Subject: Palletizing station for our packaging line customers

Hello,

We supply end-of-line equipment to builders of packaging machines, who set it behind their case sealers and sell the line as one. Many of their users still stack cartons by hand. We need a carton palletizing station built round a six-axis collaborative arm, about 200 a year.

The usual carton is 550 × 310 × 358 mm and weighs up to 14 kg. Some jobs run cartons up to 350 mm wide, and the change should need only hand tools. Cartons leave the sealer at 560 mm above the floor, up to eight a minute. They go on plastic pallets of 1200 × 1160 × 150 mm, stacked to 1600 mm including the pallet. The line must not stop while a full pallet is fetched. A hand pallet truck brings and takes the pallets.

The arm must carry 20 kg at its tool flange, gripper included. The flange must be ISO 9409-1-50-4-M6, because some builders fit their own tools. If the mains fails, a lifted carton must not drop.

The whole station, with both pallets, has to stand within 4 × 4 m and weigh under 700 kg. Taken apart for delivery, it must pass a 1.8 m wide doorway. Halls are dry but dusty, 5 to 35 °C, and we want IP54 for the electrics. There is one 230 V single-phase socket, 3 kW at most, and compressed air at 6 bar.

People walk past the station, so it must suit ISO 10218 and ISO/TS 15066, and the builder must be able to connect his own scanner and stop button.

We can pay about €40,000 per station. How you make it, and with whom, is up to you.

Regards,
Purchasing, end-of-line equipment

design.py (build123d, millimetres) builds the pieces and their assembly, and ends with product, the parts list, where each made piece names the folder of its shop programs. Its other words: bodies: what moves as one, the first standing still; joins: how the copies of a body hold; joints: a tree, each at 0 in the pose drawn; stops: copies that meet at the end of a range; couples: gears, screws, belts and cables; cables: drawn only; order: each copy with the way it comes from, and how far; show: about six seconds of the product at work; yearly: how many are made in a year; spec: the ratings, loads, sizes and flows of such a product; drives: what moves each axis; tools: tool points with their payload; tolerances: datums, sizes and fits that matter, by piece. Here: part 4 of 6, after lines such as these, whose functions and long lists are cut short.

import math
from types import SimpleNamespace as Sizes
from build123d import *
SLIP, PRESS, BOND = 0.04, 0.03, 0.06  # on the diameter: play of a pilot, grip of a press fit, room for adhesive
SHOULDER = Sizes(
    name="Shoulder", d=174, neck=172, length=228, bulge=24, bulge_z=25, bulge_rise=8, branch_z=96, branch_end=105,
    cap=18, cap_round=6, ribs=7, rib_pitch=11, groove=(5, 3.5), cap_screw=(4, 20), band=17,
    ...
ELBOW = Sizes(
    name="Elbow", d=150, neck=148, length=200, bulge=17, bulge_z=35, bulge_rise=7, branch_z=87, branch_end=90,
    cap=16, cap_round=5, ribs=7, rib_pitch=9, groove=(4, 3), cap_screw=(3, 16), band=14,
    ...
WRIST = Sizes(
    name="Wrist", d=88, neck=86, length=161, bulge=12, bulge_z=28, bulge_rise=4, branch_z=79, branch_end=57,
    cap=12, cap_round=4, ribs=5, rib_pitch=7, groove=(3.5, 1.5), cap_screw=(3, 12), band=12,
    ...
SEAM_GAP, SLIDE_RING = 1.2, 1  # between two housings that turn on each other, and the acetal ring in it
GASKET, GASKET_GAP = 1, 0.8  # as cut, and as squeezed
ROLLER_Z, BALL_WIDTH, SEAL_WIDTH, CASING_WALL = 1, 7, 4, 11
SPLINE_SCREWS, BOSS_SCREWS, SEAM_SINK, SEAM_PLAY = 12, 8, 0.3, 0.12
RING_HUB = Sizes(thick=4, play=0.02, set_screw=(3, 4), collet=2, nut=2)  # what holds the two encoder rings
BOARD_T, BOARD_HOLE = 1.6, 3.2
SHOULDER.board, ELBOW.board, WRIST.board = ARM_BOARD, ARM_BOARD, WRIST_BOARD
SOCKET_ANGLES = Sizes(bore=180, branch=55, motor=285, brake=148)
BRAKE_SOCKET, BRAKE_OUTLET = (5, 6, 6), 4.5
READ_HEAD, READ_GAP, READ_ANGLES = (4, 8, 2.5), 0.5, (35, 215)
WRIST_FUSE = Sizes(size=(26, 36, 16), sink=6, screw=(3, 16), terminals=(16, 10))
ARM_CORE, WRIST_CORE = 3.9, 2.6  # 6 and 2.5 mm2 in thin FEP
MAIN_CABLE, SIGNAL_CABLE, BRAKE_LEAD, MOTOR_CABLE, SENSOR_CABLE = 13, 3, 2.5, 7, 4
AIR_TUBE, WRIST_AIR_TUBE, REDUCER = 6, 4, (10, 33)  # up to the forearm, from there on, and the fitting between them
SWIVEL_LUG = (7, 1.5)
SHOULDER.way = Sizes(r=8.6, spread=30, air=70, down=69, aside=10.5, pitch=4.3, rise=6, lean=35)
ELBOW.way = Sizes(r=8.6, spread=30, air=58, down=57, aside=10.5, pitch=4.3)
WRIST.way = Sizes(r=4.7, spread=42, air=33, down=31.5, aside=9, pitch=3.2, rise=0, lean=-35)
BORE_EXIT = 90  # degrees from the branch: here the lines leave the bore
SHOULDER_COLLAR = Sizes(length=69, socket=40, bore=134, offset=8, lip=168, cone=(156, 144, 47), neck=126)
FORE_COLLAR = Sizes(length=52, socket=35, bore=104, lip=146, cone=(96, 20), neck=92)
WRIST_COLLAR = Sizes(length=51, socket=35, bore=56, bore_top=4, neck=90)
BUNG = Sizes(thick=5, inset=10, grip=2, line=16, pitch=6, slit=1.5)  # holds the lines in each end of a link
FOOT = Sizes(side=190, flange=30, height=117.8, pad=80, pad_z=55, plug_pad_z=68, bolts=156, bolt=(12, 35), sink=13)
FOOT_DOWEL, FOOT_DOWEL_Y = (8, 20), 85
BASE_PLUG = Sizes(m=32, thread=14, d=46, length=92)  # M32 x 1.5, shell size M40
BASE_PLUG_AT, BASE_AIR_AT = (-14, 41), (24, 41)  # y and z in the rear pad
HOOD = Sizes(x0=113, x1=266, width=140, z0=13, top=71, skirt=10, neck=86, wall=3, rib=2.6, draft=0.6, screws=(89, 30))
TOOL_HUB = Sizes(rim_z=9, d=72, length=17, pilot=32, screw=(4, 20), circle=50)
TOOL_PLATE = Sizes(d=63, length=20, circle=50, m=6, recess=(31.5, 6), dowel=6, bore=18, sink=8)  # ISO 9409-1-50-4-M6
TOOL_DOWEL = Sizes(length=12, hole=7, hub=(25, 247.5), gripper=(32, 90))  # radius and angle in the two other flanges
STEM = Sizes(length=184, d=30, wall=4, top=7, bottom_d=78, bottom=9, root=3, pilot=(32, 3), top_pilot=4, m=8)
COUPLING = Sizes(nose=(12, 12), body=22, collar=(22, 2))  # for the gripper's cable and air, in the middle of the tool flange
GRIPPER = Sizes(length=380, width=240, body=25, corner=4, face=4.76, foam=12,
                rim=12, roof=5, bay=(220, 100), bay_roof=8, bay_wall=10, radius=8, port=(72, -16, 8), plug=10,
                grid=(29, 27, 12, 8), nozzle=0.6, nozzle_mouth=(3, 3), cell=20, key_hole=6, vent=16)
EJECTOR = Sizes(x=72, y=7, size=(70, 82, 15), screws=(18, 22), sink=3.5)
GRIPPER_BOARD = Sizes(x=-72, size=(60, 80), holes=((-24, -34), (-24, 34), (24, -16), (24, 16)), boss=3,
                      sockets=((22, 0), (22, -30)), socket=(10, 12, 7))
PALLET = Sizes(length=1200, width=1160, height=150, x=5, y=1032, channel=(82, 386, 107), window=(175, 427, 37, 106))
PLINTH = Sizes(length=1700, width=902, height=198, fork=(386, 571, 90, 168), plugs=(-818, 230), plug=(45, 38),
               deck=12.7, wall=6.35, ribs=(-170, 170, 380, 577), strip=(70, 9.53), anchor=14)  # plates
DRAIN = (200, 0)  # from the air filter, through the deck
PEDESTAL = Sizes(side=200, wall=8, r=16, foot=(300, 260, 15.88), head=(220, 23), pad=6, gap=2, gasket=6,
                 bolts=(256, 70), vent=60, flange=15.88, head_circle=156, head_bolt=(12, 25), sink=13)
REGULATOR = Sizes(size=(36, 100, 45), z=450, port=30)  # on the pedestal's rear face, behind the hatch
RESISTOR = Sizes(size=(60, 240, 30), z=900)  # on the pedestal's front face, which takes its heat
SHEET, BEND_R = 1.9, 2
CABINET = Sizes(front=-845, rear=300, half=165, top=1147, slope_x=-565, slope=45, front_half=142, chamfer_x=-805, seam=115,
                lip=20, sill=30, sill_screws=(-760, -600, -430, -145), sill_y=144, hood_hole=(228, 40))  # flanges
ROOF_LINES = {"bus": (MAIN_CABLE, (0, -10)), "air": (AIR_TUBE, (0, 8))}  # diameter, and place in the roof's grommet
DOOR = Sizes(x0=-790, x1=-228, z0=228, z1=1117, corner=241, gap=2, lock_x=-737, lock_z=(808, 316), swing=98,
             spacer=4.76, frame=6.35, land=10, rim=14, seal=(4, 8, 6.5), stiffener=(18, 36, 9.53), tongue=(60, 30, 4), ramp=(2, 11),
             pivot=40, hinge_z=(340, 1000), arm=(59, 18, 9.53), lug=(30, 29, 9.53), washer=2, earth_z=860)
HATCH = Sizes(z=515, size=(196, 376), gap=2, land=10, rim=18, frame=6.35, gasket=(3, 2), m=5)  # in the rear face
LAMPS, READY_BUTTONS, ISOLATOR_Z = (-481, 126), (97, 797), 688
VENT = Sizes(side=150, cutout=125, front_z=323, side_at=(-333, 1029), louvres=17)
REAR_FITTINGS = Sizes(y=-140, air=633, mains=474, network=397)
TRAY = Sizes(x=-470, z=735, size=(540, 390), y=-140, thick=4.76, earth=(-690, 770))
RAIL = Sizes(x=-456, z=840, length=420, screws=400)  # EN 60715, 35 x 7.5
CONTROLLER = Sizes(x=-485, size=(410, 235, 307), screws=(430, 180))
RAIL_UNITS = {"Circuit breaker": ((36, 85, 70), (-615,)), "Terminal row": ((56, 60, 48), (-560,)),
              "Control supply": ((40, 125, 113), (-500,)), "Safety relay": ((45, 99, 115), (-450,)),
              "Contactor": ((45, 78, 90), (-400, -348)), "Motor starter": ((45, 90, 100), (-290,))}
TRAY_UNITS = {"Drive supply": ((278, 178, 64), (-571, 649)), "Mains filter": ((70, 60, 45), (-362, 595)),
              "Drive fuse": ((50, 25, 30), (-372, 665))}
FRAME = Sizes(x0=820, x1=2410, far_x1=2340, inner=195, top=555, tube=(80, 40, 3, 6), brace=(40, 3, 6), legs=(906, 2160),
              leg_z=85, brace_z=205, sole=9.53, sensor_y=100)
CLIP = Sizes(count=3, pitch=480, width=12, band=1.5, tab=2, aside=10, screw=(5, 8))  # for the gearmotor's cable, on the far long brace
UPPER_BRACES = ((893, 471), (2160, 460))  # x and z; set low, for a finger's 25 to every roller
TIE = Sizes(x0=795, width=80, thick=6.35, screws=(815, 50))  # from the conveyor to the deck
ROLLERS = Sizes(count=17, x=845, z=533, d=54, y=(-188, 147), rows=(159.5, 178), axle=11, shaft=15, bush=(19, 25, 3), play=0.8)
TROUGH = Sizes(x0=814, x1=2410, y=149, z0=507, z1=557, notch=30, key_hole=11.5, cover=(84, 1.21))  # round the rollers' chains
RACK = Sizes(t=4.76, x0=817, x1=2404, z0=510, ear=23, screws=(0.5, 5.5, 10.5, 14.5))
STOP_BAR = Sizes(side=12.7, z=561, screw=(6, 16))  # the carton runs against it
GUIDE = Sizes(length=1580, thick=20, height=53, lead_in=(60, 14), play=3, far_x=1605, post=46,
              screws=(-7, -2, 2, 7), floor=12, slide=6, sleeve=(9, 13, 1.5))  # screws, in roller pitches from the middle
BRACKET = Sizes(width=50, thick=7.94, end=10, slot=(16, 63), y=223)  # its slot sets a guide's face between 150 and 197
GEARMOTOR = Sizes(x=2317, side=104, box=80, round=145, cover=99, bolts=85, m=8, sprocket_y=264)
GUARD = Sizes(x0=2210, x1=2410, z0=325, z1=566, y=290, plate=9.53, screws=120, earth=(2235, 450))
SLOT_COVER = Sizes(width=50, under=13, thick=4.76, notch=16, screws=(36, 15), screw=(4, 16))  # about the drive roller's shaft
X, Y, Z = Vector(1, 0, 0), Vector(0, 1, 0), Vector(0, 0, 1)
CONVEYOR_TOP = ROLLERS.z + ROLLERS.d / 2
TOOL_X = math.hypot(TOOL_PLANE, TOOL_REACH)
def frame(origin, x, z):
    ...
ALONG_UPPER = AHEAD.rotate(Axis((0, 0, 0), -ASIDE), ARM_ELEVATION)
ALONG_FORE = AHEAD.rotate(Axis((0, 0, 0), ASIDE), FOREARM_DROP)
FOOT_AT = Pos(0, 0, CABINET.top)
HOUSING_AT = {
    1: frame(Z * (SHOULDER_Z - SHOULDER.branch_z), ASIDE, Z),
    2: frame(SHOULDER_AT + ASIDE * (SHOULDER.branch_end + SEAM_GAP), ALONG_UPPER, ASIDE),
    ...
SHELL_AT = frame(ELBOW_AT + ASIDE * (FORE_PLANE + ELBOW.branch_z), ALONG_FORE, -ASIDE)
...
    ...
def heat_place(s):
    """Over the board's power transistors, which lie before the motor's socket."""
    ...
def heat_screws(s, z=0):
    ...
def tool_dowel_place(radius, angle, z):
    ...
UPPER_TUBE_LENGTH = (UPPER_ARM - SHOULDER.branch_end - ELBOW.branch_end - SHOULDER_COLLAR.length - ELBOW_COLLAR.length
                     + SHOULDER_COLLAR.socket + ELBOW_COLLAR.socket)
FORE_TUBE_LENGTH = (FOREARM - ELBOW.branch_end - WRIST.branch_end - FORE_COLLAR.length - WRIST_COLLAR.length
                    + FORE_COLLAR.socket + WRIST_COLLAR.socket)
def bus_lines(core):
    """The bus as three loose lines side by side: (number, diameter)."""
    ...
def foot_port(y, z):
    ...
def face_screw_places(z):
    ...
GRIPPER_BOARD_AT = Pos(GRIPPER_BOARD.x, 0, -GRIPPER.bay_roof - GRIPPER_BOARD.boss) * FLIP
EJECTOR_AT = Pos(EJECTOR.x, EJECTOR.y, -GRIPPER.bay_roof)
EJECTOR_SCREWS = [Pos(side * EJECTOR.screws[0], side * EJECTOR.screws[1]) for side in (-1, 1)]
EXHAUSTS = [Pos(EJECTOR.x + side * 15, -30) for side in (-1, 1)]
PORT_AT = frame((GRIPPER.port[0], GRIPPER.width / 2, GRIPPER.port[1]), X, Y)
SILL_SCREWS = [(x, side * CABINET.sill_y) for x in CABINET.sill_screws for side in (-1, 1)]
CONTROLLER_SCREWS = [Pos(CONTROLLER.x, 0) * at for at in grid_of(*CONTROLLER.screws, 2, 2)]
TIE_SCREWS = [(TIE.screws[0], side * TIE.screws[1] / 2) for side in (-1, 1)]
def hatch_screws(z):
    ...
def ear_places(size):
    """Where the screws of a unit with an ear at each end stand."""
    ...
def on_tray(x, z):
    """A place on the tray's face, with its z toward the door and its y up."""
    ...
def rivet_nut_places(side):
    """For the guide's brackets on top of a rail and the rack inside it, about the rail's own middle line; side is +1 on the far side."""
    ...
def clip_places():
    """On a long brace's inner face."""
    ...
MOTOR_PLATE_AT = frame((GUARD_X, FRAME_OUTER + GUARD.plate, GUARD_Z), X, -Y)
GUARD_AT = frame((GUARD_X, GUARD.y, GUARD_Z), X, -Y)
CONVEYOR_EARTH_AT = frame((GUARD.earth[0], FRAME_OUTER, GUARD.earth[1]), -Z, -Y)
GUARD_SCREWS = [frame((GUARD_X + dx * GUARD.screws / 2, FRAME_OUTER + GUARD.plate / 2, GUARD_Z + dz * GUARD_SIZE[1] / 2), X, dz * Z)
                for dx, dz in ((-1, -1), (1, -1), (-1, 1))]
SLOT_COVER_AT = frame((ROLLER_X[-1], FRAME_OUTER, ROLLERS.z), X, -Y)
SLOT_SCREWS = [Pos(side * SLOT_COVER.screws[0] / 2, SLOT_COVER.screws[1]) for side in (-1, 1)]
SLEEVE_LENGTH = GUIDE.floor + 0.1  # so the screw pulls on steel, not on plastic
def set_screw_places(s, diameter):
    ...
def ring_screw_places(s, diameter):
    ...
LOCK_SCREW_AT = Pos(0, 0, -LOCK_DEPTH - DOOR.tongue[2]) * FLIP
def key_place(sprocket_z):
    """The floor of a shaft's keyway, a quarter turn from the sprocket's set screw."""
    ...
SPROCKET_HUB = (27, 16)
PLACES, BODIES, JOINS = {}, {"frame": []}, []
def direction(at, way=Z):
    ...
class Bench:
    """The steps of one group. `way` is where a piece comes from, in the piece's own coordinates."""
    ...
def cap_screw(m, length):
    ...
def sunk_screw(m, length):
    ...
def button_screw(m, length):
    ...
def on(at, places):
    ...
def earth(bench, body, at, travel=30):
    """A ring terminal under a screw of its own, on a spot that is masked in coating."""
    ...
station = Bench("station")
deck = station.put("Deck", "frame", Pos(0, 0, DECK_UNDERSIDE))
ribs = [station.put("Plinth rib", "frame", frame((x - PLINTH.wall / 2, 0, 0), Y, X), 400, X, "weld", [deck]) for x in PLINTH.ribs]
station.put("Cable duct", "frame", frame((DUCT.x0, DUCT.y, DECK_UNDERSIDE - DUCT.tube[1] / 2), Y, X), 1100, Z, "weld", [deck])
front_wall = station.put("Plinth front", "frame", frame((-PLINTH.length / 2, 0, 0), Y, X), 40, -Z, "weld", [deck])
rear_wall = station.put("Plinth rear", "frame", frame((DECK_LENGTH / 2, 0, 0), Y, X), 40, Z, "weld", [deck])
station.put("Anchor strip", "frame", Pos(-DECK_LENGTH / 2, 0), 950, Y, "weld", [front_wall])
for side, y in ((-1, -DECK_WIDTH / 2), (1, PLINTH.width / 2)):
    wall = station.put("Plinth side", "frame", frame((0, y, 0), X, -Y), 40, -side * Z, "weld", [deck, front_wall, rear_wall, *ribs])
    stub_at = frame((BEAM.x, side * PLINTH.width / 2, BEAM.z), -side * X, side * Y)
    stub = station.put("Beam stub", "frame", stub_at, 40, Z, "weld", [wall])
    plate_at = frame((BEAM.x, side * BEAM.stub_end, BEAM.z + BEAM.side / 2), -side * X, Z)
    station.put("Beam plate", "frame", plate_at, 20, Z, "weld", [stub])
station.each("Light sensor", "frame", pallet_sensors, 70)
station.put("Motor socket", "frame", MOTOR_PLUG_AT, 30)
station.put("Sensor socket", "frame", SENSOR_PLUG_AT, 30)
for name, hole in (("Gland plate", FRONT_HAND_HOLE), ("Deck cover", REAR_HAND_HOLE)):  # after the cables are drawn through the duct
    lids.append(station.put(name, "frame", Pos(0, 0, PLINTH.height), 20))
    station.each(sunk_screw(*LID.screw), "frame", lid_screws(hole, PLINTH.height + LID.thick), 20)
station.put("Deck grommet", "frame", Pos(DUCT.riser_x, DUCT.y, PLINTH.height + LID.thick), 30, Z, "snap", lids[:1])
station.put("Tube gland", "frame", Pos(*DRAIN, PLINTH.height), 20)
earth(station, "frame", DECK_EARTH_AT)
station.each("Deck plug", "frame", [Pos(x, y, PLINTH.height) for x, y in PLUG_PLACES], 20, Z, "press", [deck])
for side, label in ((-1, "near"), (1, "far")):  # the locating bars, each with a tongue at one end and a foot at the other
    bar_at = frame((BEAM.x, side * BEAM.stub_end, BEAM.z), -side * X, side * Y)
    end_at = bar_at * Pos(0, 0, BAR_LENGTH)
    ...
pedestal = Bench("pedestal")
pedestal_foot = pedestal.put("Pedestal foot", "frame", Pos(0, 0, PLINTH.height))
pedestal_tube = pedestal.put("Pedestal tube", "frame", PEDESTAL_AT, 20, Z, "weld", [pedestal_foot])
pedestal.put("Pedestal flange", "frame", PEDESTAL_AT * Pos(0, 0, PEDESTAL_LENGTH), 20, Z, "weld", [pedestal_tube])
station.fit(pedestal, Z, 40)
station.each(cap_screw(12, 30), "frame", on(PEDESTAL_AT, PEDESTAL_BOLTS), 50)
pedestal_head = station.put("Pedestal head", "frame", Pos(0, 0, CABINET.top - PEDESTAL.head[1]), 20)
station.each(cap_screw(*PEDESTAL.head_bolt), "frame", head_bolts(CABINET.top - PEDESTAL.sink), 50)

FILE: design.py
for name, unit, at in (("Air regulator", REGULATOR, REGULATOR_AT), ("Braking resistor", RESISTOR, RESISTOR_AT)):
    station.put(name, "frame", at, 20)
    station.each(button_screw(4, 6), "frame", on(at * Pos(0, 0, 2), ear_places(unit.size)), 20)
station.put("Roof gasket", "frame", Pos(0, 0, CABINET.top - (SHEET + PEDESTAL.pad + PEDESTAL.gasket) / 2), 20, Z, "glue", [pedestal_head])

# ---------------------------------------------------------------- cabinet: TIG welded, powder coated, wired, and lowered over the pedestal
cabinet = Bench("cabinet")
near_side = cabinet.put("Near side", "frame", NEAR_AT)
tray_legs = [frame((TRAY.x + side * (TRAY.size[0] / 2 - 20) + TRAY.thick / 2, TRAY.y - TRAY.thick, TRAY.z), -Y, -X) for side in (-1, 1)]
cabinet.put("Tray", "frame", TRAY_AT, 30, -Z, "weld", cabinet.each("Tray leg", "frame", tray_legs, 30, -X, "weld", [near_side]))
front_panel = cabinet.put("Front panel", "frame", FRONT_AT, 60, -Z, "weld", [near_side])
far_group = Bench("door frame")
far_side = far_group.put("Far side", "frame", FAR_AT)
door_spacer = far_group.put("Door spacer", "frame", FAR_AT * Pos(0, 0, SHEET), 30, Z, "weld", [far_side])
door_frame = far_group.put("Door frame", "frame", FAR_AT * Pos(0, 0, SHEET + DOOR.spacer), 30, Z, "weld", [door_spacer])
HINGE_PLACES = [Pos(PIVOT.X, PIVOT.Y, z) for z in DOOR.hinge_z]  # on top of the lugs
far_group.each("Door lug", "frame", [at * Pos(0, 0, -DOOR.lug[2]) for at in HINGE_PLACES], 30, -Y, "weld", [far_side])
cabinet.fit(far_group, Y, 60)
JOINS.append([far_side, front_panel, "weld"])
middle = Pos(0, (SHEET_TOP + PLINTH.height) / 2)
columns = [cabinet.put("Column panel", "frame", at * middle, 40, -Z, "weld", [wall]) for at, wall in ((NEAR_AT, near_side), (FAR_AT, far_side))]
rear_group = Bench("rear wall")
rear_cover = rear_group.put("Rear cover", "frame", REAR_AT)
hatch_frame = rear_group.put("Hatch frame", "frame", HATCH_AT * Pos(0, 0, SHEET), 30, Z, "weld", [rear_cover])
cabinet.fit(rear_group, X, 40)
JOINS.extend([rear_cover, column, "weld"] for column in columns)
roof = cabinet.put("Roof", "frame", ROOF_AT, 40, -Z, "weld", [near_side, far_side, front_panel, rear_cover, *columns])

for name, (size, at) in TRAY_UNITS.items():
    cabinet.put(name, "frame", on_tray(*at), 340)
    cabinet.each(button_screw(4, 6), "frame", on(on_tray(*at) * Pos(0, 0, 2), ear_places(size)), 340)
rail = cabinet.put("Mounting rail", "frame", on_tray(RAIL.x, RAIL.z), 340)
cabinet.each(button_screw(4, 6), "frame", on(on_tray(RAIL.x, RAIL.z), grid_of(RAIL.screws, 0, 2, 1, 1)), 340)
for name, (size, places) in RAIL_UNITS.items():
    cabinet.each(name, "frame", [on_tray(x, RAIL.z) for x in places], 340, Z, "snap", [rail])
earth(cabinet, "frame", on_tray(*TRAY.earth) * Rot(0, 0, 180), 340)

BEHIND = Pos(0, 0, -SHEET) * FLIP  # where a panel nut lies
STOP_BLOCK, ISOLATOR_BLOCK = (30, 42, 35), (50, 60, 45)
LOCKS = ("upper lock", "lower lock")


def panel_fitting(bench, parts, at, *way_of_nut):
    bench.unit(parts, at, 50)
    bench.lead("Panel nut", parts[0][1], at * BEHIND, *way_of_nut or [direction(at, -Z) * 40])


cabinet.put("Touchscreen", "frame", SCREEN_AT, 60, Z, "snap", [roof])
panel_fitting(cabinet, [("Data socket", "frame")], CONSOLE_PLACES[0])
for at in CONSOLE_PLACES[1:4] + READY_PLACES:
    panel_fitting(cabinet, [("Push button", "frame")], at)
panel_fitting(cabinet, [("Stop collar", "frame"), ("Stop head", "stop button")], CONSOLE_PLACES[4])
cabinet.put("Stop contacts", "frame", CONSOLE_PLACES[4], 20, -Z)
panel_fitting(cabinet, [("Isolator plate", "frame"), ("Isolator knob", "isolator")], ISOLATOR_AT)
cabinet.put("Isolator contacts", "frame", ISOLATOR_AT, 20, -Z)
for at in LAMP_PLACES:
    panel_fitting(cabinet, [("Lamp base", "frame"), ("Lamp dome", "frame")], at, Z * -140, Y * 420)
for name, at in (("Air inlet", AIR_AT), ("Mains inlet", MAINS_AT), ("Network inlet", NETWORK_AT)):
    panel_fitting(cabinet, [(name, "frame")], at)
for at in SAFETY_PLACES:
    panel_fitting(cabinet, [("Safety socket", "frame")], at)
JOINS.append([cabinet.unit([("Fan vent", "frame"), ("Fan", "frame")], SIDE_VENT_AT, 80)[0], near_side, "snap"])
cabinet.put("Roof grommet", "frame", Pos(CABINET.hood_hole[0], 0, CABINET.top), 20, Z, "snap", [roof])
FRAME_EARTH_AT = frame((FRAME_EARTH_X, CABINET.half - LOCK_DEPTH, DOOR.earth_z), -Z, -Y)
earth(cabinet, "frame", FRAME_EARTH_AT)
station.fit(cabinet, Z, 1000)  # on a bead of sealant
BY_THE_DOOR = (Z * 60, Y * 420)
for x, y in SILL_SCREWS:
    station.lead(button_screw(6, 12), "frame", Pos(x, y, PLINTH.height + SHEET), BY_THE_DOOR[0], *[X * -120] * (x > DOOR.x1), BY_THE_DOOR[1])
station.lead("Controller", "frame", Pos(CONTROLLER.x, 0, PLINTH.height), Z * 50, BY_THE_DOOR[1])
for at in on(Pos(0, 0, PLINTH.height + 3), CONTROLLER_SCREWS):
    station.lead(button_screw(6, 12), "frame", at, *BY_THE_DOOR)
hatch_at = HATCH_AT * Pos(0, 0, -HATCH.gasket[1])
station.put("Hatch gasket", "frame", HATCH_AT * Pos(0, 0, SHEET - sum(HATCH.gasket) / 2), 20, -Z, "glue", [hatch_frame])
station.put("Hatch", "frame", hatch_at, 20, -Z)
station.each(button_screw(HATCH.m, 10), "frame", on(hatch_at, turned_over(hatch_screws(0))), 20)

door_group = Bench("door")  # stitch welded, then powder coated
door = door_group.put("Door", "door", FAR_AT)
stiffener = door_group.put("Door stiffener", "door", FAR_AT * Pos(0, 0, SHEET), 30, Z, "weld", [door])
hinge_arms = door_group.each("Hinge arm", "door", [at * Pos(0, 0, DOOR.washer) for at in HINGE_PLACES], 30, -Y, "weld", [stiffener])
for at, lock in zip(LOCK_PLACES, LOCKS):
    panel_fitting(door_group, [("Lock barrel", "door"), ("Lock spindle", lock)], at)
DOOR_EARTH_AT = frame((DOOR_EARTH_X, CABINET.half - SHEET - DOOR.stiffener[2], DOOR.earth_z), -Z, -Y)
earth(door_group, "door", DOOR_EARTH_AT)
door_seal = station.put("Door seal", "frame", FAR_AT * Pos(0, 0, SHEET + (DOOR.spacer - DOOR.seal[2]) / 2), 20, -Z, "glue", [door_frame])
for at in HINGE_PLACES:
    station.lead("Pivot washer", "frame", at, X * -70 + Y * -4, Y * 100)
station.steps += [{"group": door_group.name, "steps": door_group.steps},  # it is hung open, and then shut
                  {"put": ["@door"], "turn": {"at": PIVOT, "axis": -Z, "angle": DOOR.swing}, "path": [Y * -3, X * -75, Y * 150]}]
station.each("Pivot screw", "frame", HINGE_PLACES, 30)
for at, lock in zip(LOCK_PLACES, LOCKS):
    way_in = (Y * -100, Z * (VENT.front_z - at.position.Z), X * -200)
    station.lead("Lock tongue", lock, at, *way_in)
    station.lead(button_screw(5, 8), lock, at * LOCK_SCREW_AT, *way_in)
station.put("Inlet vent", "frame", FRONT_VENT_AT, 40, Z, "snap", [front_panel])

# ---------------------------------------------------------------- the arm
# Its screws are of class 12.9 and, like the conveyor's, set with thread locker. The faces round each gear get a film of sealant.
# Each joint: size, the body that carries its housing, the body on its output, and the mouth that its output flange goes into.
BRANCH_AT = {n: HOUSING_AT[n] * branch_mouth(s) for n, s in enumerate((SHOULDER, SHOULDER, ELBOW, WRIST, WRIST, WRIST), 1)}
SHELL_BRANCH_AT = SHELL_AT * branch_mouth(ELBOW)
ARM = {1: (SHOULDER, "turret", "frame", FOOT_AT * Pos(0, 0, FOOT.height)), 2: (SHOULDER, "upper arm", "turret", BRANCH_AT[1]),
       3: (ELBOW, "upper arm", "forearm", SHELL_AT * FLIP), 4: (WRIST, "forearm", "wrist 1", BRANCH_AT[5]),
       5: (WRIST, "wrist 1", "wrist 2", BRANCH_AT[6]), 6: (WRIST, "wrist 2", "tool", TOOL_AT * Pos(0, 0, -SEAM_GAP))}
DRIVE_PARTS = {}


def socket_at(s, which):
    return Rot(0, 0, getattr(SOCKET_ANGLES, which)) * Pos(s.board.socket_r, 0, s.board_z + BOARD_T)


def motor_group(n):
    """Motor, shaft, bearings, seal, wave generator and brake: one cartridge."""
    s, case = ARM[n][:2]
    at, rotor, kind = HOUSING_AT[n], f"J{n} rotor", s.name
    motor, spindle, shield_group = Bench(f"J{n} motor"), Bench(f"J{n} shaft"), Bench(f"J{n} shield")
    casing = motor.put(f"{kind} motor casing", case, at)
    stack, _ = motor.unit([(f"{kind} stator stack", case), (f"{kind} stator windings", case)], at, 70, -Z)
    JOINS.append([stack, casing, "glue"])
    motor.put(f"{kind} wave spring", case, at * Pos(0, 0, s.casing_z + BALL_WIDTH), 70, -Z)
    shaft = spindle.put(f"{kind} motor shaft", rotor, at)
    magnets = spindle.put(f"{kind} rotor", rotor, at, 90, Z, "glue", [shaft])
    rings = [(f"{kind} ball bearing inner ring", rotor), (f"{kind} ball bearing outer ring", case)]
    rear_inner, _ = spindle.unit(rings, at * Pos(0, 0, s.casing_z), 50)
    front_inner, front_outer = spindle.unit(rings, at * Pos(0, 0, s.front_z), 50, -Z)
    motor.fit(spindle, direction(at, -Z), 110)
    shield = shield_group.put(f"{kind} front shield", case, at)
    shield_group.put(f"{kind} lip seal", case, at * Pos(0, 0, s.gear_top + 1 + SEAL_WIDTH) * FLIP, 15, Z, "press", [shield])
    motor.fit(shield_group, direction(at, -Z), 50)
    generator = motor.put(f"{kind} wave generator", rotor, at, 40, -Z, "press", [shaft])
    motor.each(f"Set screw M{s.gear.set_screw[0]}", rotor, on(at, set_screw_places(s, s.shaft_end + PRESS + 2 * s.gear.set_screw[1])), 60)
    _, disc = motor.unit([(f"{kind} brake", case), (f"{kind} brake disc", rotor)], at)
    motor.each(cap_screw(*s.brake.screw), case, on(at, circle_of(s.brake.circle, 3, s.brake_top - s.brake.sink, 60)))
    motor.put(f"{kind} motor encoder ring", rotor, at, 20)
    m, length = RING_HUB.set_screw
    motor.each(f"Set screw M{m}", rotor, on(at, ring_screw_places(s, s.ring_bore - RING_HUB.play + 2 * length)), 60)
    # The front bearing takes the wave generator's thrust both ways; its inner ring is pressed on with retaining compound.
    JOINS.extend([[rear_inner, shaft, "press"], [front_inner, shaft, "press"], [disc, shaft, "press"], [front_outer, shield, "glue"]])
    DRIVE_PARTS[n] = Sizes(stator=stack, rotor=magnets, generator=generator)
    return motor


def board_group(n):
    s, case = ARM[n][:2]
    at, kind = HOUSING_AT[n], s.board.name
    group = Bench(f"J{n} board")
    board = group.put(f"{kind} drive board", case, at * Pos(0, 0, s.board_z))
    for name, which in ((f"{kind} bus plug", "bore"), (f"{kind} bus plug", "branch"), (f"{kind} motor plug", "motor"), ("Brake plug", "brake")):
        group.put(name, case, at * socket_at(s, which), 15, Z, "solder", [board])
    heads = [at * Rot(0, 0, angle) * Pos(r, 0, s.board_z) for r, angle in zip(s.board.tracks, READ_ANGLES)]
    group.each("Read head", case, heads, 15, -Z, "solder", [board])
    group.put(f"{kind} tube bush", case, at * Pos(0, 0, s.board_z), 15, Z, "press", [board])
    return group


def press_dowel(bench, s, body, mouth, onto):
    d, length, proud = s.dowel
    bench.put(f"Seam dowel {d}", body, mouth * dowel_place(s) * Pos(0, 0, proud - length), 20, Z, "press", [onto])


def joint_group(n):
    """A whole joint, built and run in on the bench."""
    s, case, out, mouth = ARM[n]
    at, out_at, kind, roller, gear = HOUSING_AT[n], mouth * Pos(0, 0, SEAM_GAP), s.name, s.roller, s.gear
    group, output = Bench(f"J{n}"), Bench(f"J{n} output")
    group.put(f"{kind} housing", case, at)
    rings = [group.enter(f"{kind} output bearing {ring} ring", body, place * Pos(0, 0, ROLLER_Z))
             for ring, body, place in (("outer", case, at), ("inner", out, out_at))]
    group.step(rings, direction(at, -Z), 40)
    group.each(cap_screw(roller.m, roller.outer_screw), case, on(at, turned_over(circle_of(roller.outer, roller.holes, ROLLER_Z + roller.sink))))
    flange = output.put("Tool hub" if n == 6 else f"{kind} output flange", out, out_at)
    tube = output.put(f"{kind} cable tube", out, out_at, s.length, -Z, "press", [flange])
    if n < 6:
        press_dowel(output, s, out, mouth, flange)
    else:
        output.put("Tool dowel", out, out_at * tool_dowel_place(*TOOL_DOWEL.hub, -TOOL_HUB.length - TOOL_DOWEL.length / 2), 20, -Z, "press", [flange])
    output.put(f"{kind} sliding ring", out, mouth, s.length)
    group.fit(output, direction(at, -Z), s.length)
    group.each(cap_screw(roller.m, roller.inner_screw), out, on(out_at, turned_over(circle_of(roller.inner, roller.holes, -s.dish[1]))))
    flexspline = group.put(f"{kind} flexspline", out, out_at, s.length)
    group.each(cap_screw(*gear.boss_screw), out, on(out_at, circle_of(gear.boss_circle, BOSS_SCREWS, s.hub_z + gear.boss_t)), s.length)
    group.put(f"{kind} V-ring", out, out_at, s.length, Z, "press", [tube])
    group.put(f"{kind} circular spline", case, at, s.length)
    group.fit(motor_group(n), direction(at), s.length)
    group.each(cap_screw(gear.m, gear.screw), case, on(at, circle_of(gear.circle, SPLINE_SCREWS, s.collar_z, 15)), s.length)
    ring, _ = group.unit([(f"{kind} output encoder ring", out), (f"{kind} encoder nut", out)], out_at, 60)
    JOINS.append([ring, tube, "clamp"])
    group.each(f"{s.board.name} standoff", case, on(at, circle_of(s.board.circle, 3, s.brake_top)), 60)
    group.fit(board_group(n), direction(at), 60)
    post, *screws = on(at, circle_of(s.board.circle, 3, s.board_z + BOARD_T))
    group.each(button_screw(3, 6), case, screws, 60)
    group.put(f"{s.board.name} standoff", case, post, 60)
    group.put(f"{s.board.name} swivel", case, at * Pos(0, 0, s.board_z + BOARD_T), 60)
    group.put(button_screw(3, 6), case, post * Pos(0, 0, s.board.standoff + SWIVEL_LUG[1]), 60)
    DRIVE_PARTS[n].flexspline = flexspline
    return group


def close_seam(s, mouth, body):
    station.each(sunk_screw(*s.seam_screw), body, [at * Pos(0, 0, -SEAM_SINK) for at in seam_holes(s, mouth)], 25)
    station.wrap("Foot band" if body == "frame" else f"{s.name} band", body, mouth, "opened")  # it is stretched on


# Each link: its tube's length, the first collar's sizes, and name, joint size and place of both collars
LINKS = {"upper arm": (UPPER_TUBE_LENGTH, SHOULDER_COLLAR, ("Shoulder collar", SHOULDER, BRANCH_AT[2]), ("Elbow collar", ELBOW, BRANCH_AT[3])),
         "forearm": (FORE_TUBE_LENGTH, FORE_COLLAR, ("Forearm collar", ELBOW, SHELL_BRANCH_AT), ("Wrist collar", WRIST, BRANCH_AT[4]))}


def tube_place(body):
    _, collar, (_, _, at), _ = LINKS[body]
    return at * Pos(getattr(collar, "offset", 0), 0, collar.length - collar.socket)


REDUCER_AT = tube_place("forearm") * Pos(0, 0, BUNG.inset + BUNG.thick / 2)


def link_group(body):
    """A tube bonded into two collars, in a jig that holds them by their dowels. Then the plugged harness is drawn through it,
    and a bung is slipped over the lines and pushed into each end."""
    length, _, (first, first_size, first_at), (second, second_size, second_at) = LINKS[body]
    group, at = Bench(f"{body} link"), tube_place(body)
    root = group.put(first, body, first_at)
    press_dowel(group, first_size, body, first_at, root)
    pipe = group.put(f"{body.capitalize()} tube", body, at, 60, Z, "glue", [root])
    end = group.put(second, body, second_at, 60, -Z, "glue", [pipe])
    press_dowel(group, second_size, body, second_at, end)
    bung = group.put(f"{body.capitalize()} bung", body, at * Pos(0, 0, BUNG.inset), 80, -Z, "press", [pipe])
    if body == "forearm":
        group.put("Air reducer", body, REDUCER_AT, 80, -Z, "press", [bung])
        group.put("Wrist bung", body, second_at * Pos(0, 0, WRIST_COLLAR.bore_top - BUNG.thick), 30, -Z, "press", [end])
    else:
        group.put("Upper arm bung", body, at * Pos(0, 0, length - BUNG.inset - BUNG.thick), 80, Z, "press", [pipe])
    return group


def cap_place(s, at):
    return at * Pos(0, 0, s.top + GASKET_GAP)


def close_cap(name, s, body, at, board=True):
    """The cap carries the heat block of the board under it; that of the elbow's shell carries the wrist's fuse."""
    group, cap_at = Bench(f"{name} cap"), cap_place(s, at)
    boss = cap_at * heat_place(s)
    group.put(f"{s.name} cap", body, cap_at)
    if board:
        block = group.put(f"{s.name} heat block", body, boss, 20, -Z)
        group.each(sunk_screw(*s.heat_screw), body, on(boss, heat_screws(s, -s.heat_height)))
        group.put(f"{s.board.name} gap pad", body, boss * Pos(0, 0, -s.heat_height), 20, -Z, "glue", [block])
    else:
        group.put("Wrist fuse", body, boss, 20, -Z)
        group.each(cap_screw(*WRIST_FUSE.screw), body, on(boss, heat_screws(s, WRIST_FUSE.sink - WRIST_FUSE.size[2])))
    station.put(f"{s.name} cap gasket", body, at * Pos(0, 0, s.top - (GASKET - GASKET_GAP) / 2), 20)
    station.fit(group, direction(at), 50)
    station.each(cap_screw(*s.cap_screw), body, on(cap_at, cap_screw_places(s, cap_seat(s))), 30)


station.each("Foot dowel", "frame", on(FOOT_AT, grid_of(0, 2 * FOOT_DOWEL_Y, 1, 2, -FOOT_DOWEL[1] / 2)), 30, Z, "press", [pedestal_head])
station.put("Foot", "frame", FOOT_AT)
station.each(cap_screw(*FOOT.bolt), "frame", on(FOOT_AT, grid_of(FOOT.bolts, FOOT.bolts, 2, 2, FOOT.flange - FOOT.sink)), 120)
station.put("Base plug", "frame", FOOT_AT * foot_port(*BASE_PLUG_AT), 30)
station.put("Tube gland", "frame", FOOT_AT * foot_port(*BASE_AIR_AT), 30)
station.put("Cable hood", "frame", FOOT_AT, 80)
station.each(button_screw(4, 10), "frame", [FOOT_AT * Pos(HOOD.screws[0], side * HOOD.screws[1], HOOD.top) for side in (-1, 1)], 70)

for n in (1, 2):  # these two stand on their output flanges
    s, case, out, mouth = ARM[n]
    station.fit(joint_group(n), direction(mouth), 60)
    close_seam(s, mouth, out)
station.fit(link_group("upper arm"), ALONG_UPPER, 60)
close_seam(SHOULDER, BRANCH_AT[2], "upper arm")
station.fit(joint_group(3), ALONG_UPPER, 60)
close_seam(ELBOW, BRANCH_AT[3], "upper arm")
station.put("Elbow shell", "forearm", SHELL_AT)
close_seam(ELBOW, ARM[3][3], "forearm")
station.fit(link_group("forearm"), ALONG_FORE, 40)
close_seam(ELBOW, SHELL_BRANCH_AT, "forearm")
for n in (4, 5, 6):  # these three hang by their branches
    station.fit(joint_group(n), direction(BRANCH_AT[n], -Z), 40)
    close_seam(WRIST, BRANCH_AT[n], ARM[n][1])
for n, (s, case, _, _) in ARM.items():
    close_cap(f"J{n}", s, case, HOUSING_AT[n])
close_cap("shell", ELBOW, "forearm", SHELL_AT, board=False)

# ---------------------------------------------------------------- tool plate and gripper
FACE_AT = TOOL_AT * Pos(0, 0, -TOOL_HUB.length - TOOL_PLATE.length)
face = Bench("tool plate")
tool_plate = face.put("Tool plate", "tool", FACE_AT)
face.put("Tool socket", "tool", FACE_AT, 30, Z, "glue", [tool_plate])
station.fit(face, -Z, 30)
station.each(cap_screw(*TOOL_HUB.screw), "tool", on(FACE_AT, turned_over(circle_of(TOOL_HUB.circle, 4, TOOL_PLATE.sink, 22.5))))
stem = Bench("stem")  # with the gripper on it, it comes off by the flange's four screws: the coupling parts by itself
stem_body = stem.put("Stem", "tool", GRIPPER_AT)
stem.put("Tool dowel", "tool", FACE_AT * Pos(TOOL_PLATE.circle / 2, 0, -STEM.top), 30, Z, "press", [stem_body])
stem.put("Tool dowel", "tool", GRIPPER_AT * tool_dowel_place(*TOOL_DOWEL.gripper, -TOOL_DOWEL.length / 2), 30, -Z, "press", [stem_body])
stem.put("Tool plug", "tool", FACE_AT, 30, Z, "glue", [stem_body])
station.fit(stem, -Z, 30)
station.each(button_screw(TOOL_PLATE.m, 16), "tool", on(FACE_AT * FLIP, circle_of(TOOL_PLATE.circle, 4, STEM.top, 45)), 30)
gripper, io_group = Bench("gripper"), Bench("gripper board")
gripper.put("Gripper body", "tool", GRIPPER_AT)
gripper.lead("Ejector", "tool", GRIPPER_AT * EJECTOR_AT, Y * -12, Z * -30)
gripper.each(cap_screw(3, 16), "tool", [GRIPPER_AT * EJECTOR_AT * at * Pos(0, 0, EJECTOR.sink - EJECTOR.size[2]) * FLIP for at in EJECTOR_SCREWS])
gripper.put("Gauge plug", "tool", GRIPPER_AT * PORT_AT, 20)
gripper.each("Silencer", "tool", on(GRIPPER_AT, EXHAUSTS), 20)
IO_AT = GRIPPER_AT * GRIPPER_BOARD_AT
io_board = io_group.put("Gripper board", "tool", IO_AT)
io_group.each("Gripper plug", "tool", [IO_AT * Pos(*at, BOARD_T) for at in GRIPPER_BOARD.sockets], 15, Z, "solder", [io_board])
gripper.fit(io_group, -Z, 30)
gripper.each(button_screw(3, 8), "tool", [IO_AT * Pos(*at, BOARD_T) for at in GRIPPER_BOARD.holes], 30)
station.fit(gripper, -Z, 30)
station.each(button_screw(STEM.m, 16), "tool", on(GRIPPER_AT, turned_over(circle_of(TOOL_PLATE.circle, 4, -GRIPPER.bay_roof, 45))))
PAD_AT = GRIPPER_AT * Pos(0, 0, -GRIPPER.body - GASKET_GAP - GRIPPER.face)
station.put("Gripper gasket", "tool", GRIPPER_AT * Pos(0, 0, -GRIPPER.body - (GASKET + GASKET_GAP) / 2), 20, -Z)
face_plate = station.put("Face plate", "tool", PAD_AT, 20, -Z)
station.each(sunk_screw(4, 12), "tool", on(PAD_AT, turned_over(face_screw_places(0))), 20)
station.put("Foam pad", "tool", PAD_AT * Pos(0, 0, -GRIPPER.foam), 20, -Z, "glue", [face_plate])

# ---------------------------------------------------------------- conveyor: a MIG welded frame, and a cassette of rollers dropped into it
conveyor, cassette = Bench("conveyor"), Bench("rollers")
RAIL_AT = {side: Pos(0, side * FRAME_Y, FRAME.top - FRAME.tube[0] / 2) for side in (-1, 1)}
crosses, rails, BRACE_AT = {}, {}, {}
for side, name in ((-1, "Near rail"), (1, "Far rail")):
    half = Bench(name.lower())
    rails[side] = half.put(name, "frame", RAIL_AT[side])
    legs = [half.put("Leg", "frame", Pos(x, side * FRAME_Y, FRAME.leg_z + FRAME.sole), 20, -Z, "weld", [rails[side]]) for x in FRAME.legs]
    for x, leg in zip(FRAME.legs, legs):
        half.put("Leg sole", "frame", Pos(x, side * FRAME_Y, FRAME.leg_z), 20, -Z, "weld", [leg])
    BRACE_AT[side] = frame((FRAME.legs[0] + FRAME.tube[0] / 2, side * FRAME_Y, FRAME.brace_z), side * Y, X)
    half.put("Long brace", "frame", BRACE_AT[side], 60, X, "weld", legs)
    if side < 0:
        conveyor.steps += half.steps
        for x, leg, upper in zip(FRAME.legs, legs, UPPER_BRACES):
            crosses[x] = [conveyor.put("Cross brace", "frame", frame((at_x, 0, z), -X, Y), 20, Z, "weld", [leg])
                          for at_x, z in ((x, FRAME.brace_z), upper)]
    else:
        half.put("Motor plate", "frame", MOTOR_PLATE_AT, 20, -Z, "weld", [rails[side]])
        half.put("Chain trough", "frame", Pos(0, 0, TROUGH.z0), 20, -Y, "weld", [rails[side]])
        conveyor.fit(half, Y, 40)
        JOINS.extend([cross, leg, "weld"] for x, leg in zip(FRAME.legs, legs) for cross in crosses[x])
conveyor.put("Conveyor tie", "frame", Pos(0, 0, PLINTH.height), 20, -X, "weld", crosses[FRAME.legs[0]][:1])
CLIP_PLACES = on(BRACE_AT[1], clip_places())
conveyor.each("Cable clip", "frame", CLIP_PLACES, 20)
conveyor.each(button_screw(*CLIP.screw), "frame", [at * Pos(0, 0, CLIP.tab) for at in CLIP_PLACES], 20)
for x in FRAME.legs:
    for side in (-1, 1):
        foot_group = Bench(f"leveller {x} {side}")
        foot_group.put("Levelling foot", "frame", Pos(x, side * FRAME_Y))
        foot_group.put("Lock nut", "frame", Pos(x, side * FRAME_Y, FRAME.leg_z - 10.8), 50)
        conveyor.fit(foot_group, -Z, 40)
for side, x1 in ((-1, FRAME.x1), (1, FRAME.far_x1)):
    ends = [RAIL_AT[side] * frame((x, 0, 0), Y, way) for x, way in ((FRAME.x0, -X), (x1, X))]
    conveyor.each("Tube plug", "frame", ends, 20, Z, "press", [rails[side]])
    conveyor.each("Rivet nut", "frame", on(RAIL_AT[side], rivet_nut_places(side)), 20, Z, "stake", [rails[side]])
earth(conveyor, "frame", CONVEYOR_EARTH_AT)
CARTON_SENSOR_AT = Pos(UPPER_BRACES[0][0], FRAME.sensor_y, UPPER_BRACES[0][1] + FRAME.brace[0] / 2 + 8)
conveyor.put("Light sensor", "frame", CARTON_SENSOR_AT, 70)

ROLLER_AT = [frame((x, 0, ROLLERS.z), -X, Y) for x in ROLLER_X]
ROLLER_BODIES = [f"roller {k + 1}" for k in range(ROLLERS.count)]
near_rack = cassette.put("Roller rack", "frame", frame((0, RACK.t - FRAME.inner, 0), X, -Y))
cassette.put("Bush", "frame", ROLLER_AT[-1] * Pos(0, 0, RACK.t - FRAME.inner), 20, Z, "press", [near_rack])
rollers = [cassette.unit([("Roller axle", "frame"), ("Roller", body)], at, 30)[1] for at, body in zip(ROLLER_AT[:-1], ROLLER_BODIES)]
rollers.append(cassette.put("Drive roller", ROLLER_BODIES[-1], ROLLER_AT[-1], 30))
far_rack = Bench("far rack")
rack = far_rack.put("Roller rack", "frame", frame((0, FRAME.inner, 0), X, -Y))
far_rack.put("Bush", "frame", ROLLER_AT[-1] * Pos(0, 0, FRAME.inner - RACK.t) * FLIP, 20, Z, "press", [rack])
cassette.fit(far_rack, Y, 100)
chains = [cassette.wrap("Roller chain", "frame", frame((x, ROLLERS.rows[k % 2], ROLLERS.z), X, -Y), "threaded") for k, x in enumerate(ROLLER_X[:-1])]
conveyor.fit(cassette, Z, 120)
for side in (-1, 1):
    for x in RACK_SCREWS:
        conveyor.lead(button_screw(6, 16), "frame", frame((x, side * (FRAME.inner - RACK.t), ROLLERS.z), X, -side * Y), Y * -60 * side, Z * 80)
conveyor.put("Slot cover", "frame", SLOT_COVER_AT, 50, Y)
conveyor.each(button_screw(*SLOT_COVER.screw), "frame", turned_over(on(SLOT_COVER_AT * Pos(0, 0, -GUARD.plate), SLOT_SCREWS)), 30)
GEARMOTOR_AT = frame((GEARMOTOR.x, FRAME_OUTER, GEARMOTOR_Z), -X, Y)
conveyor.unit([("Gearmotor", "frame"), ("Gearmotor shaft", "motor shaft")], GEARMOTOR_AT, 50, -Z)
conveyor.each(button_screw(GEARMOTOR.m, 25), "frame", on(GEARMOTOR_AT, grid_of(GEARMOTOR.bolts, GEARMOTOR.bolts, 2, 2, GUARD.plate)))
shaft_places = [frame((x, GEARMOTOR.sprocket_y, z), -X, Y) for x, z in ((GEARMOTOR.x, GEARMOTOR_Z), (ROLLER_X[-1], ROLLERS.z))]
sprocket_places, sprockets = [at * Rot(0, 0, CHAIN_ANGLE) for at in shaft_places], []
for shaft_at, at, body in zip(shaft_places, sprocket_places, ("motor shaft", ROLLER_BODIES[-1])):
    conveyor.put("Drive key", body, shaft_at * key_place(0), 20)
    sprockets.append(conveyor.put("Drive sprocket", body, at))
    conveyor.put("Set screw M5", body, at * round_about(ROLLERS.shaft - SLIP + 12, 1, 5 - SPROCKET_HUB[1], 0)[0], 20)
drive_chain = conveyor.wrap("Drive chain", "frame", sprocket_places[0], "threaded")
conveyor.put("Chain guard", "frame", GUARD_AT, 70, -Z)
conveyor.each(button_screw(4, 8), "frame", GUARD_SCREWS, 20)
conveyor.each("Cover spacer", "frame", [Pos(x, BRACKET.y, FRAME.top) for x in BRACKET_X[1]], 20)
conveyor.put("Chain cover", "frame", Pos(0, 0, TROUGH.z1))
conveyor.put("Stop bar", "frame", STOP_BAR_AT, 30, Y)
conveyor.each(button_screw(*STOP_BAR.screw), "frame", [STOP_BAR_AT * turn * Pos(0, 0, FRAME.inner) for turn in (Location(), FLIP)], 20)
conveyor.each("Guide spacer", "frame", [Pos(x, BRACKET.y, COVER_TOP) for x in BRACKET_X[1]], 20)
for side, z, screw in ((-1, FRAME.top, 20), (1, COVER_TOP + GUIDE.post, 70)):  # the guides are set to the carton, and clamped by their brackets
    guide_at = frame((GUIDE_X[side], side * GUIDE_Y, z + BRACKET.thick), side * X, Z)
    seats = [guide_at * Pos(x, 0) for x in GUIDE_SCREWS]
    conveyor.each("Guide bracket", "frame", [at * Pos(0, 0, -BRACKET.thick) for at in seats])
    conveyor.each(cap_screw(6, screw), "frame", [Pos(x, side * BRACKET.y, z + BRACKET.thick) for x in BRACKET_X[side]], 90)
    conveyor.put("Guide", "frame", guide_at)
    conveyor.each("Guide sleeve", "frame", seats, 70)
    conveyor.each(cap_screw(6, 20), "frame", [at * Pos(0, 0, SLEEVE_LENGTH + GUIDE.sleeve[2]) for at in seats], 70)
station.fit(conveyor, X, 1000)
station.each(button_screw(8, 16), "frame", [Pos(x, y, PLINTH.height + TIE.thick) for x, y in TIE_SCREWS], 30)
station.put("Motor plug", "frame", MOTOR_PLUG_AT, 30)
station.put("Sensor plug", "frame", SENSOR_PLUG_AT, 30)

station.put("Carton", "tool", Pos(TOOL_X, 0, CONVEYOR_TOP), 1700, X)
PALLET_AT = {"near pallet": Pos(PALLET.x, -PALLET.y), "far pallet": Pos(PALLET.x, PALLET.y)}
for body, at in PALLET_AT.items():
    station.put("Pallet", body, at, 1600, -X)


# ================================================================ cables and air tubes
CABLES = []


def bend_radius(d):
    return 3 * d + 0.15


def lay(d, finish, corners):
    """A cable through (body, point) corners, each rounded to three diameters."""
    through = [[corners[0][0], corners[0][1], (corners[1][1] - corners[0][1]).normalized()]]
    for (_, before), (body, corner), (_, after) in zip(corners, corners[1:], corners[2:]):
        arrives, leaves = (corner - before).normalized(), (after - corner).normalized()
        cut = max(1, bend_radius(d) * math.tan(math.radians(arrives.get_angle(leaves)) / 2))
        for point, way in ((corner - arrives * cut, arrives), (corner + leaves * cut, leaves)):
            if (point - through[-1][1]).length > 1.5:
                through.append([body, point, way])
    if (corners[-1][1] - through[-1][1]).length < 1.5:
        through.pop()
    through.append([corners[-1][0], corners[-1][1], (corners[-1][1] - corners[-2][1]).normalized()])
    CABLES.append({"d": d, "finish": finish, "through": through})


def within(body, at, *points):
    return [(body, (at * Pos(*point)).position) for point in points]


def fixed(*points):
    return within("frame", Location(), *points)


def outlet(s, which, across):
    """Where a line leaves the end of a bus plug's hood."""
    return (socket_at(s, which) * Pos(across, -s.board.bus[1] / 2, s.board.outlet)).position


def bore_line(n, d, angle, middle):
    """A line of the bus from the output flange to its plug; it enters at `angle`, and the middle line at `middle`. It lies loose
    beside the air tube, and winds round that as the joint turns. Its flat loop over the board gives 15 of slack; a full turn takes 8."""
    s, case, out, _ = ARM[n]
    twist = (BORE_EXIT - middle + 180) % 360 - 180
    steps = math.ceil(abs(twist) / 25)
    turned = [Vector(s.way.r, 0).rotate(Axis.Z, angle + twist * k / (steps or 1)) for k in range(steps + 1)]
    top = turned[-1]
    end, loop = outlet(s, "bore", top.X), s.way.r + s.way.pitch + 2 * bend_radius(bus_core(n)) + top.X
    return (within(out, HOUSING_AT[n], *[at + Z * (8 * k - s.dish[1] + 4) for k, at in enumerate(turned)])
            + within(case, HOUSING_AT[n], top + Z * end.Z, (top.X, loop, end.Z), (end.X, loop, end.Z), end))


def branch_line(n, k, turn_z):
    """A line of the bus from its plug down beside the motor, to the height at which it turns into the branch."""
    s, case = ARM[n][:2]
    start, y = outlet(s, "branch", k * s.way.pitch), s.way.aside + k * s.way.pitch
    return within(case, HOUSING_AT[n], start, (s.way.down, y, start.Z), (s.way.down, y, turn_z))

def into_link(n, k, beside):
    """The same line on to the branch's mouth, before its hole in the link's bung."""
    s, case = ARM[n][:2]
    z = s.branch_z + beside
    return branch_line(n, k, z) + within(case, HOUSING_AT[n], (s.branch_end - 6, 0, z))


def bus_core(n):
    return ARM_CORE if n <= 3 else WRIST_CORE


def seam_lines(m, n):
    """From the board of joint m out of its branch, and up the bore of joint n."""
    s, case = ARM[m][:2]
    way, x = s.way, s.branch_end + SEAM_GAP - s.dish[1] - 3
    places = {k: Vector(x, way.r, 0).rotate(Axis.X, way.lean - k * math.copysign(way.spread, way.lean)) + Z * s.branch_z for k in (-1, 0, 1)}
    seen = {k: (HOUSING_AT[n].inverse() * HOUSING_AT[m] * Pos(at)).position for k, at in places.items()}
    angles = {k: math.degrees(math.atan2(at.Y, at.X)) % 360 for k, at in seen.items()}
    for k, d in bus_lines(bus_core(n)):
        lay(d, BUS[k], branch_line(m, k, places[k].Z + way.rise) + within(case, HOUSING_AT[m], places[k]) + bore_line(n, d, angles[k], angles[0]))


def through_link(body, x):
    """Through both bungs of a link, at x beside the tube's axis."""
    return within(body, tube_place(body), (x, 0, 0), (x, 0, LINKS[body][0]))


def air_in_bore(n):
    """From the output flange along the axis to the swivel's stem."""
    s, case, out, _ = ARM[n]
    return within(out, HOUSING_AT[n], (0, 0, 0)) + within(case, HOUSING_AT[n], (0, 0, s.board_z + BOARD_T + s.board.swivel.stem_z))


def air_to_branch(n, rise=0):
    """From the swivel's leg over the board, and down to the branch."""
    s, case = ARM[n][:2]
    z = s.board_z + BOARD_T + s.board.swivel.leg_z
    return within(case, HOUSING_AT[n], (s.board.swivel.leg, 0, z), (s.way.air, 0, z), (s.way.air, 0, s.branch_z + rise))


ORANGE, AIR_LINE, GREY, RED, BLACK, GREEN = "orange plastic", "blue plastic", "light grey plastic", "red plastic", "black rubber", "green plastic"
BUS = {-1: RED, 0: ORANGE, 1: BLACK}  # the 48 V, the 24 V and CAN pairs, and the 48 V's return
PORT_Z = CABINET.top + BASE_PLUG_AT[1]
ROOF_BUS, ROOF_AIR = [Vector(CABINET.hood_hole[0], 0) + Vector(ROOF_LINES[line][1]) for line in ("bus", "air")]
CONTROLLER_TOP, CONTROLLER_END = PLINTH.height + CONTROLLER.size[2], CONTROLLER.x + CONTROLLER.size[0] / 2

# The bus: a screened cable with the earth to the base plug, which earths the foot; from there three loose lines from board to board.
# No plug passes a wrist's bore: the lines are threaded with bare crimp contacts, which are then clicked into their plug.
lay(MAIN_CABLE, ORANGE, fixed((-295, 70, CONTROLLER_TOP), (-295, 70, 600), (-170, 120, 680), (ROOF_BUS.X, 120, 760), ROOF_BUS + Z * 950,
                              ROOF_BUS + Z * PORT_Z, (FOOT.side / 2 + BASE_PLUG.length, BASE_PLUG_AT[0], PORT_Z)))
for m, n in ((1, 2), (5, 4), (6, 5)):
    seam_lines(m, n)
FUSE_AT = cap_place(ELBOW, SHELL_AT) * heat_place(ELBOW) * Pos(0, 0, -WRIST_FUSE.size[2])
for (k, d), (_, thin) in zip(bus_lines(ARM_CORE), bus_lines(WRIST_CORE)):
    angle, beside = 180 + k * SHOULDER.way.spread, BUNG.line + k * BUNG.pitch
    rising, z = bore_line(1, d, angle, 180), PORT_Z + k * (ARM_CORE + 1)
    lay(d, BUS[k], fixed((FOOT.side / 2 - BASE_PLUG.thread, BASE_PLUG_AT[0], z), (rising[0][1].X, rising[0][1].Y, z)) + rising)
    lay(d, BUS[k], into_link(2, k, SHOULDER_COLLAR.offset + beside) + through_link("upper arm", beside) + into_link(3, k, beside)[::-1])
    to_shell = bore_line(3, d, angle, 180)[::-1]
    below = (SHELL_AT.inverse() * Pos(to_shell[-1][1])).position
    onward = through_link("forearm", beside) + into_link(4, k, beside)[::-1]
    if k:  # the power cores go by way of the wrist's fuse
        x, y = WRIST_FUSE.terminals[0] / 2, k * WRIST_FUSE.terminals[1] / 2
        lay(d, BUS[k], to_shell + within("forearm", SHELL_AT, (below.X, below.Y, ELBOW.branch_z + 30)) + within("forearm", FUSE_AT, (-x, y, -15), (-x, y, 0)))
        drop = ELBOW.length - ELBOW.cap - WRIST_FUSE.size[2] - ELBOW.branch_z - beside
        lay(thin, BUS[k], within("forearm", FUSE_AT, (x, y, 0), (x, y, -drop)) + onward)
    else:
        lay(d, BUS[k], to_shell + within("forearm", SHELL_AT, (2 * below.X, 2 * below.Y, ELBOW.branch_z + beside)) + onward)

# Only the 24 V and CAN go on to the gripper, by the coupling in the tool flange
IO_Z = BOARD_T + GRIPPER_BOARD.socket[2] / 2
IO_X = GRIPPER_BOARD.sockets[0][0] + GRIPPER_BOARD.socket[0] / 2
SOCKET_TOP, PLUG_END = TOOL_PLATE.length + 3 + COUPLING.collar[1], STEM.top_pilot - COUPLING.body
to_tool = bore_line(6, SIGNAL_CABLE, BORE_EXIT, BORE_EXIT)[::-1]
lay(SIGNAL_CABLE, ORANGE, to_tool + [("tool", Vector(to_tool[-1][1].X, to_tool[-1][1].Y, FACE_AT.position.Z + SOCKET_TOP))])
lay(SIGNAL_CABLE, ORANGE, within("tool", FACE_AT, (-5, 0, PLUG_END)) + within("tool", IO_AT, (-GRIPPER_BOARD.x - 5, 0, IO_Z), (IO_X, 0, IO_Z)))
lay(3, BLACK, within("tool", IO_AT, (IO_X, GRIPPER_BOARD.sockets[1][1], IO_Z),
                     (EJECTOR.x - EJECTOR.size[0] / 2 - GRIPPER_BOARD.x, GRIPPER_BOARD.sockets[1][1], IO_Z)))

for n, (s, case, _, _) in ARM.items():  # the leads of motor and brake; the thermistor's two fine wires follow the middle phase
    d, at, board_top = s.motor.core, HOUSING_AT[n] * Rot(0, 0, SOCKET_ANGLES.motor), s.board_z + BOARD_T
    plug, z = s.board.socket_r + s.board.motor[0] / 2, board_top + s.board.outlet
    for k in (-1, 0, 1):  # a triangle in the casing's hole, a row at the plug
        bunched, spread, level = 0.55 * k * d, k * s.board.motor[1] / 4, s.lead_z + (0.6 - 0.9 * abs(k)) * d
        riser = max(s.casing / 2, plug) + bend_radius(d) + abs(k) * d
        lay(d, RED, within(case, at, (s.motor.d / 2 - s.motor.rim, bunched, level), (riser, bunched, level), (riser, spread, z), (plug, spread, z)))
    plug, level, z = s.board.socket_r + BRAKE_SOCKET[0] / 2, s.brake_top - 4, board_top + BRAKE_OUTLET
    riser = max(s.brake.d / 2, plug, s.board.d / 2 - 5) + bend_radius(BRAKE_LEAD) + 2
    lay(BRAKE_LEAD, BLACK, within(case, HOUSING_AT[n] * Rot(0, 0, SOCKET_ANGLES.brake), (s.brake.d / 2, 0, level), (riser, 0, level), (riser, 0, z),
                                  (plug, 0, z)))

# Air: inlet, regulator, and from swivel to swivel through all six joints to the coupling and the ejector. Each length of polyurethane
# tube is pushed in at both ends, so a joint comes out alone. The ejector's 45 l/min lose 0.5 of the 6 bar on the way.
INLET_X, FILTER_X = CABINET.rear - 16, TRAY_UNITS["Mains filter"][1][0]
REGULATOR_X, REGULATOR_Y, REGULATOR_Z = PEDESTAL.side / 2 + 25, REGULATOR.size[0] / 2, REGULATOR.z + REGULATOR.port
lay(10, AIR_LINE, fixed((INLET_X, REAR_FITTINGS.y, REAR_FITTINGS.air), (230, REAR_FITTINGS.y, REAR_FITTINGS.air), (REGULATOR_X, -70, 590),
                        (REGULATOR_X, -70, REGULATOR_Z), (REGULATOR_X, -REGULATOR_Y, REGULATOR_Z)))
lay(AIR_TUBE, AIR_LINE,
    fixed((REGULATOR_X, REGULATOR_Y, REGULATOR_Z), (REGULATOR_X, 50, REGULATOR_Z), (REGULATOR_X, 50, 900), ROOF_AIR + Z * 1040, ROOF_AIR + Z * PORT_Z,
          (190, BASE_AIR_AT[0], PORT_Z), (55, BASE_AIR_AT[0], PORT_Z), (0, 0, PORT_Z)) + air_in_bore(1))
lay(AIR_TUBE, AIR_LINE, air_to_branch(1) + air_in_bore(2))
lay(AIR_TUBE, AIR_LINE, air_to_branch(2, SHOULDER_COLLAR.offset) + through_link("upper arm", 0) + air_to_branch(3)[::-1])
lay(AIR_TUBE, AIR_LINE, air_in_bore(3)[::-1] + within("forearm", SHELL_AT, (0, 0, ELBOW.branch_z)) + within("forearm", REDUCER_AT, (0, 0, -REDUCER[1] / 2)))
lay(WRIST_AIR_TUBE, AIR_LINE, within("forearm", REDUCER_AT, (0, 0, REDUCER[1] / 2)) + air_to_branch(4)[::-1])
for n in (4, 5):
    lay(WRIST_AIR_TUBE, AIR_LINE, air_to_branch(n + 1) + air_in_bore(n))
lay(WRIST_AIR_TUBE, AIR_LINE, within("tool", FACE_AT, (0, 0, SOCKET_TOP)) + air_in_bore(6))
lay(WRIST_AIR_TUBE, AIR_LINE, within("tool", FACE_AT, (3, 0, PLUG_END))
    + within("tool", GRIPPER_AT, (3, 0, GRIPPER.port[1]), (EJECTOR.x - EJECTOR.size[0] / 2, 0, GRIPPER.port[1])))
lay(AIR_TUBE, AIR_LINE, fixed((REGULATOR_X, 0, REGULATOR.z - REGULATOR.size[1] / 2), (REGULATOR_X, 0, 360), (*DRAIN, 270), (*DRAIN, 120)))  # the drain


def terminal(name, end, dx=0, y=-110, k=0):
    """A terminal on the top (end = 1) or the underside (end = -1) of a unit on the rail."""
    size, places = RAIL_UNITS[name]
    return Vector(places[k] + dx, y, RAIL.z + end * size[1] / 2)


def bridge(d, finish, first, second, z):
    lay(d, finish, fixed(first, (first.X, first.Y, z), (second.X, second.Y, z), second))


def to_controller(d, finish, points, x, y, z):
    """After its points the cable drops from (x, y, z) into a socket on top of the controller."""
    lay(d, finish, fixed(*points, (x, y, z), (x, y, CONTROLLER_TOP)))


def leaving(at, depth, run=30):
    return [(at * Pos(0, 0, -z)).position for z in (depth, depth + run)]


# Mains: inlet, isolator, breaker, filter, terminals, and from there to the two supplies and the starter
ISOLATOR_X = CABINET.front + 35
lay(9, GREY, fixed((INLET_X, REAR_FITTINGS.y, REAR_FITTINGS.mains), (230, REAR_FITTINGS.y, REAR_FITTINGS.mains), (150, -120, 522), (-730, -120, 522),
                   (ISOLATOR_X, 0, 560), (ISOLATOR_X, 0, ISOLATOR_Z - ISOLATOR_BLOCK[1] / 2)))
breaker_in, breaker_out = terminal("Circuit breaker", 1), terminal("Circuit breaker", -1)
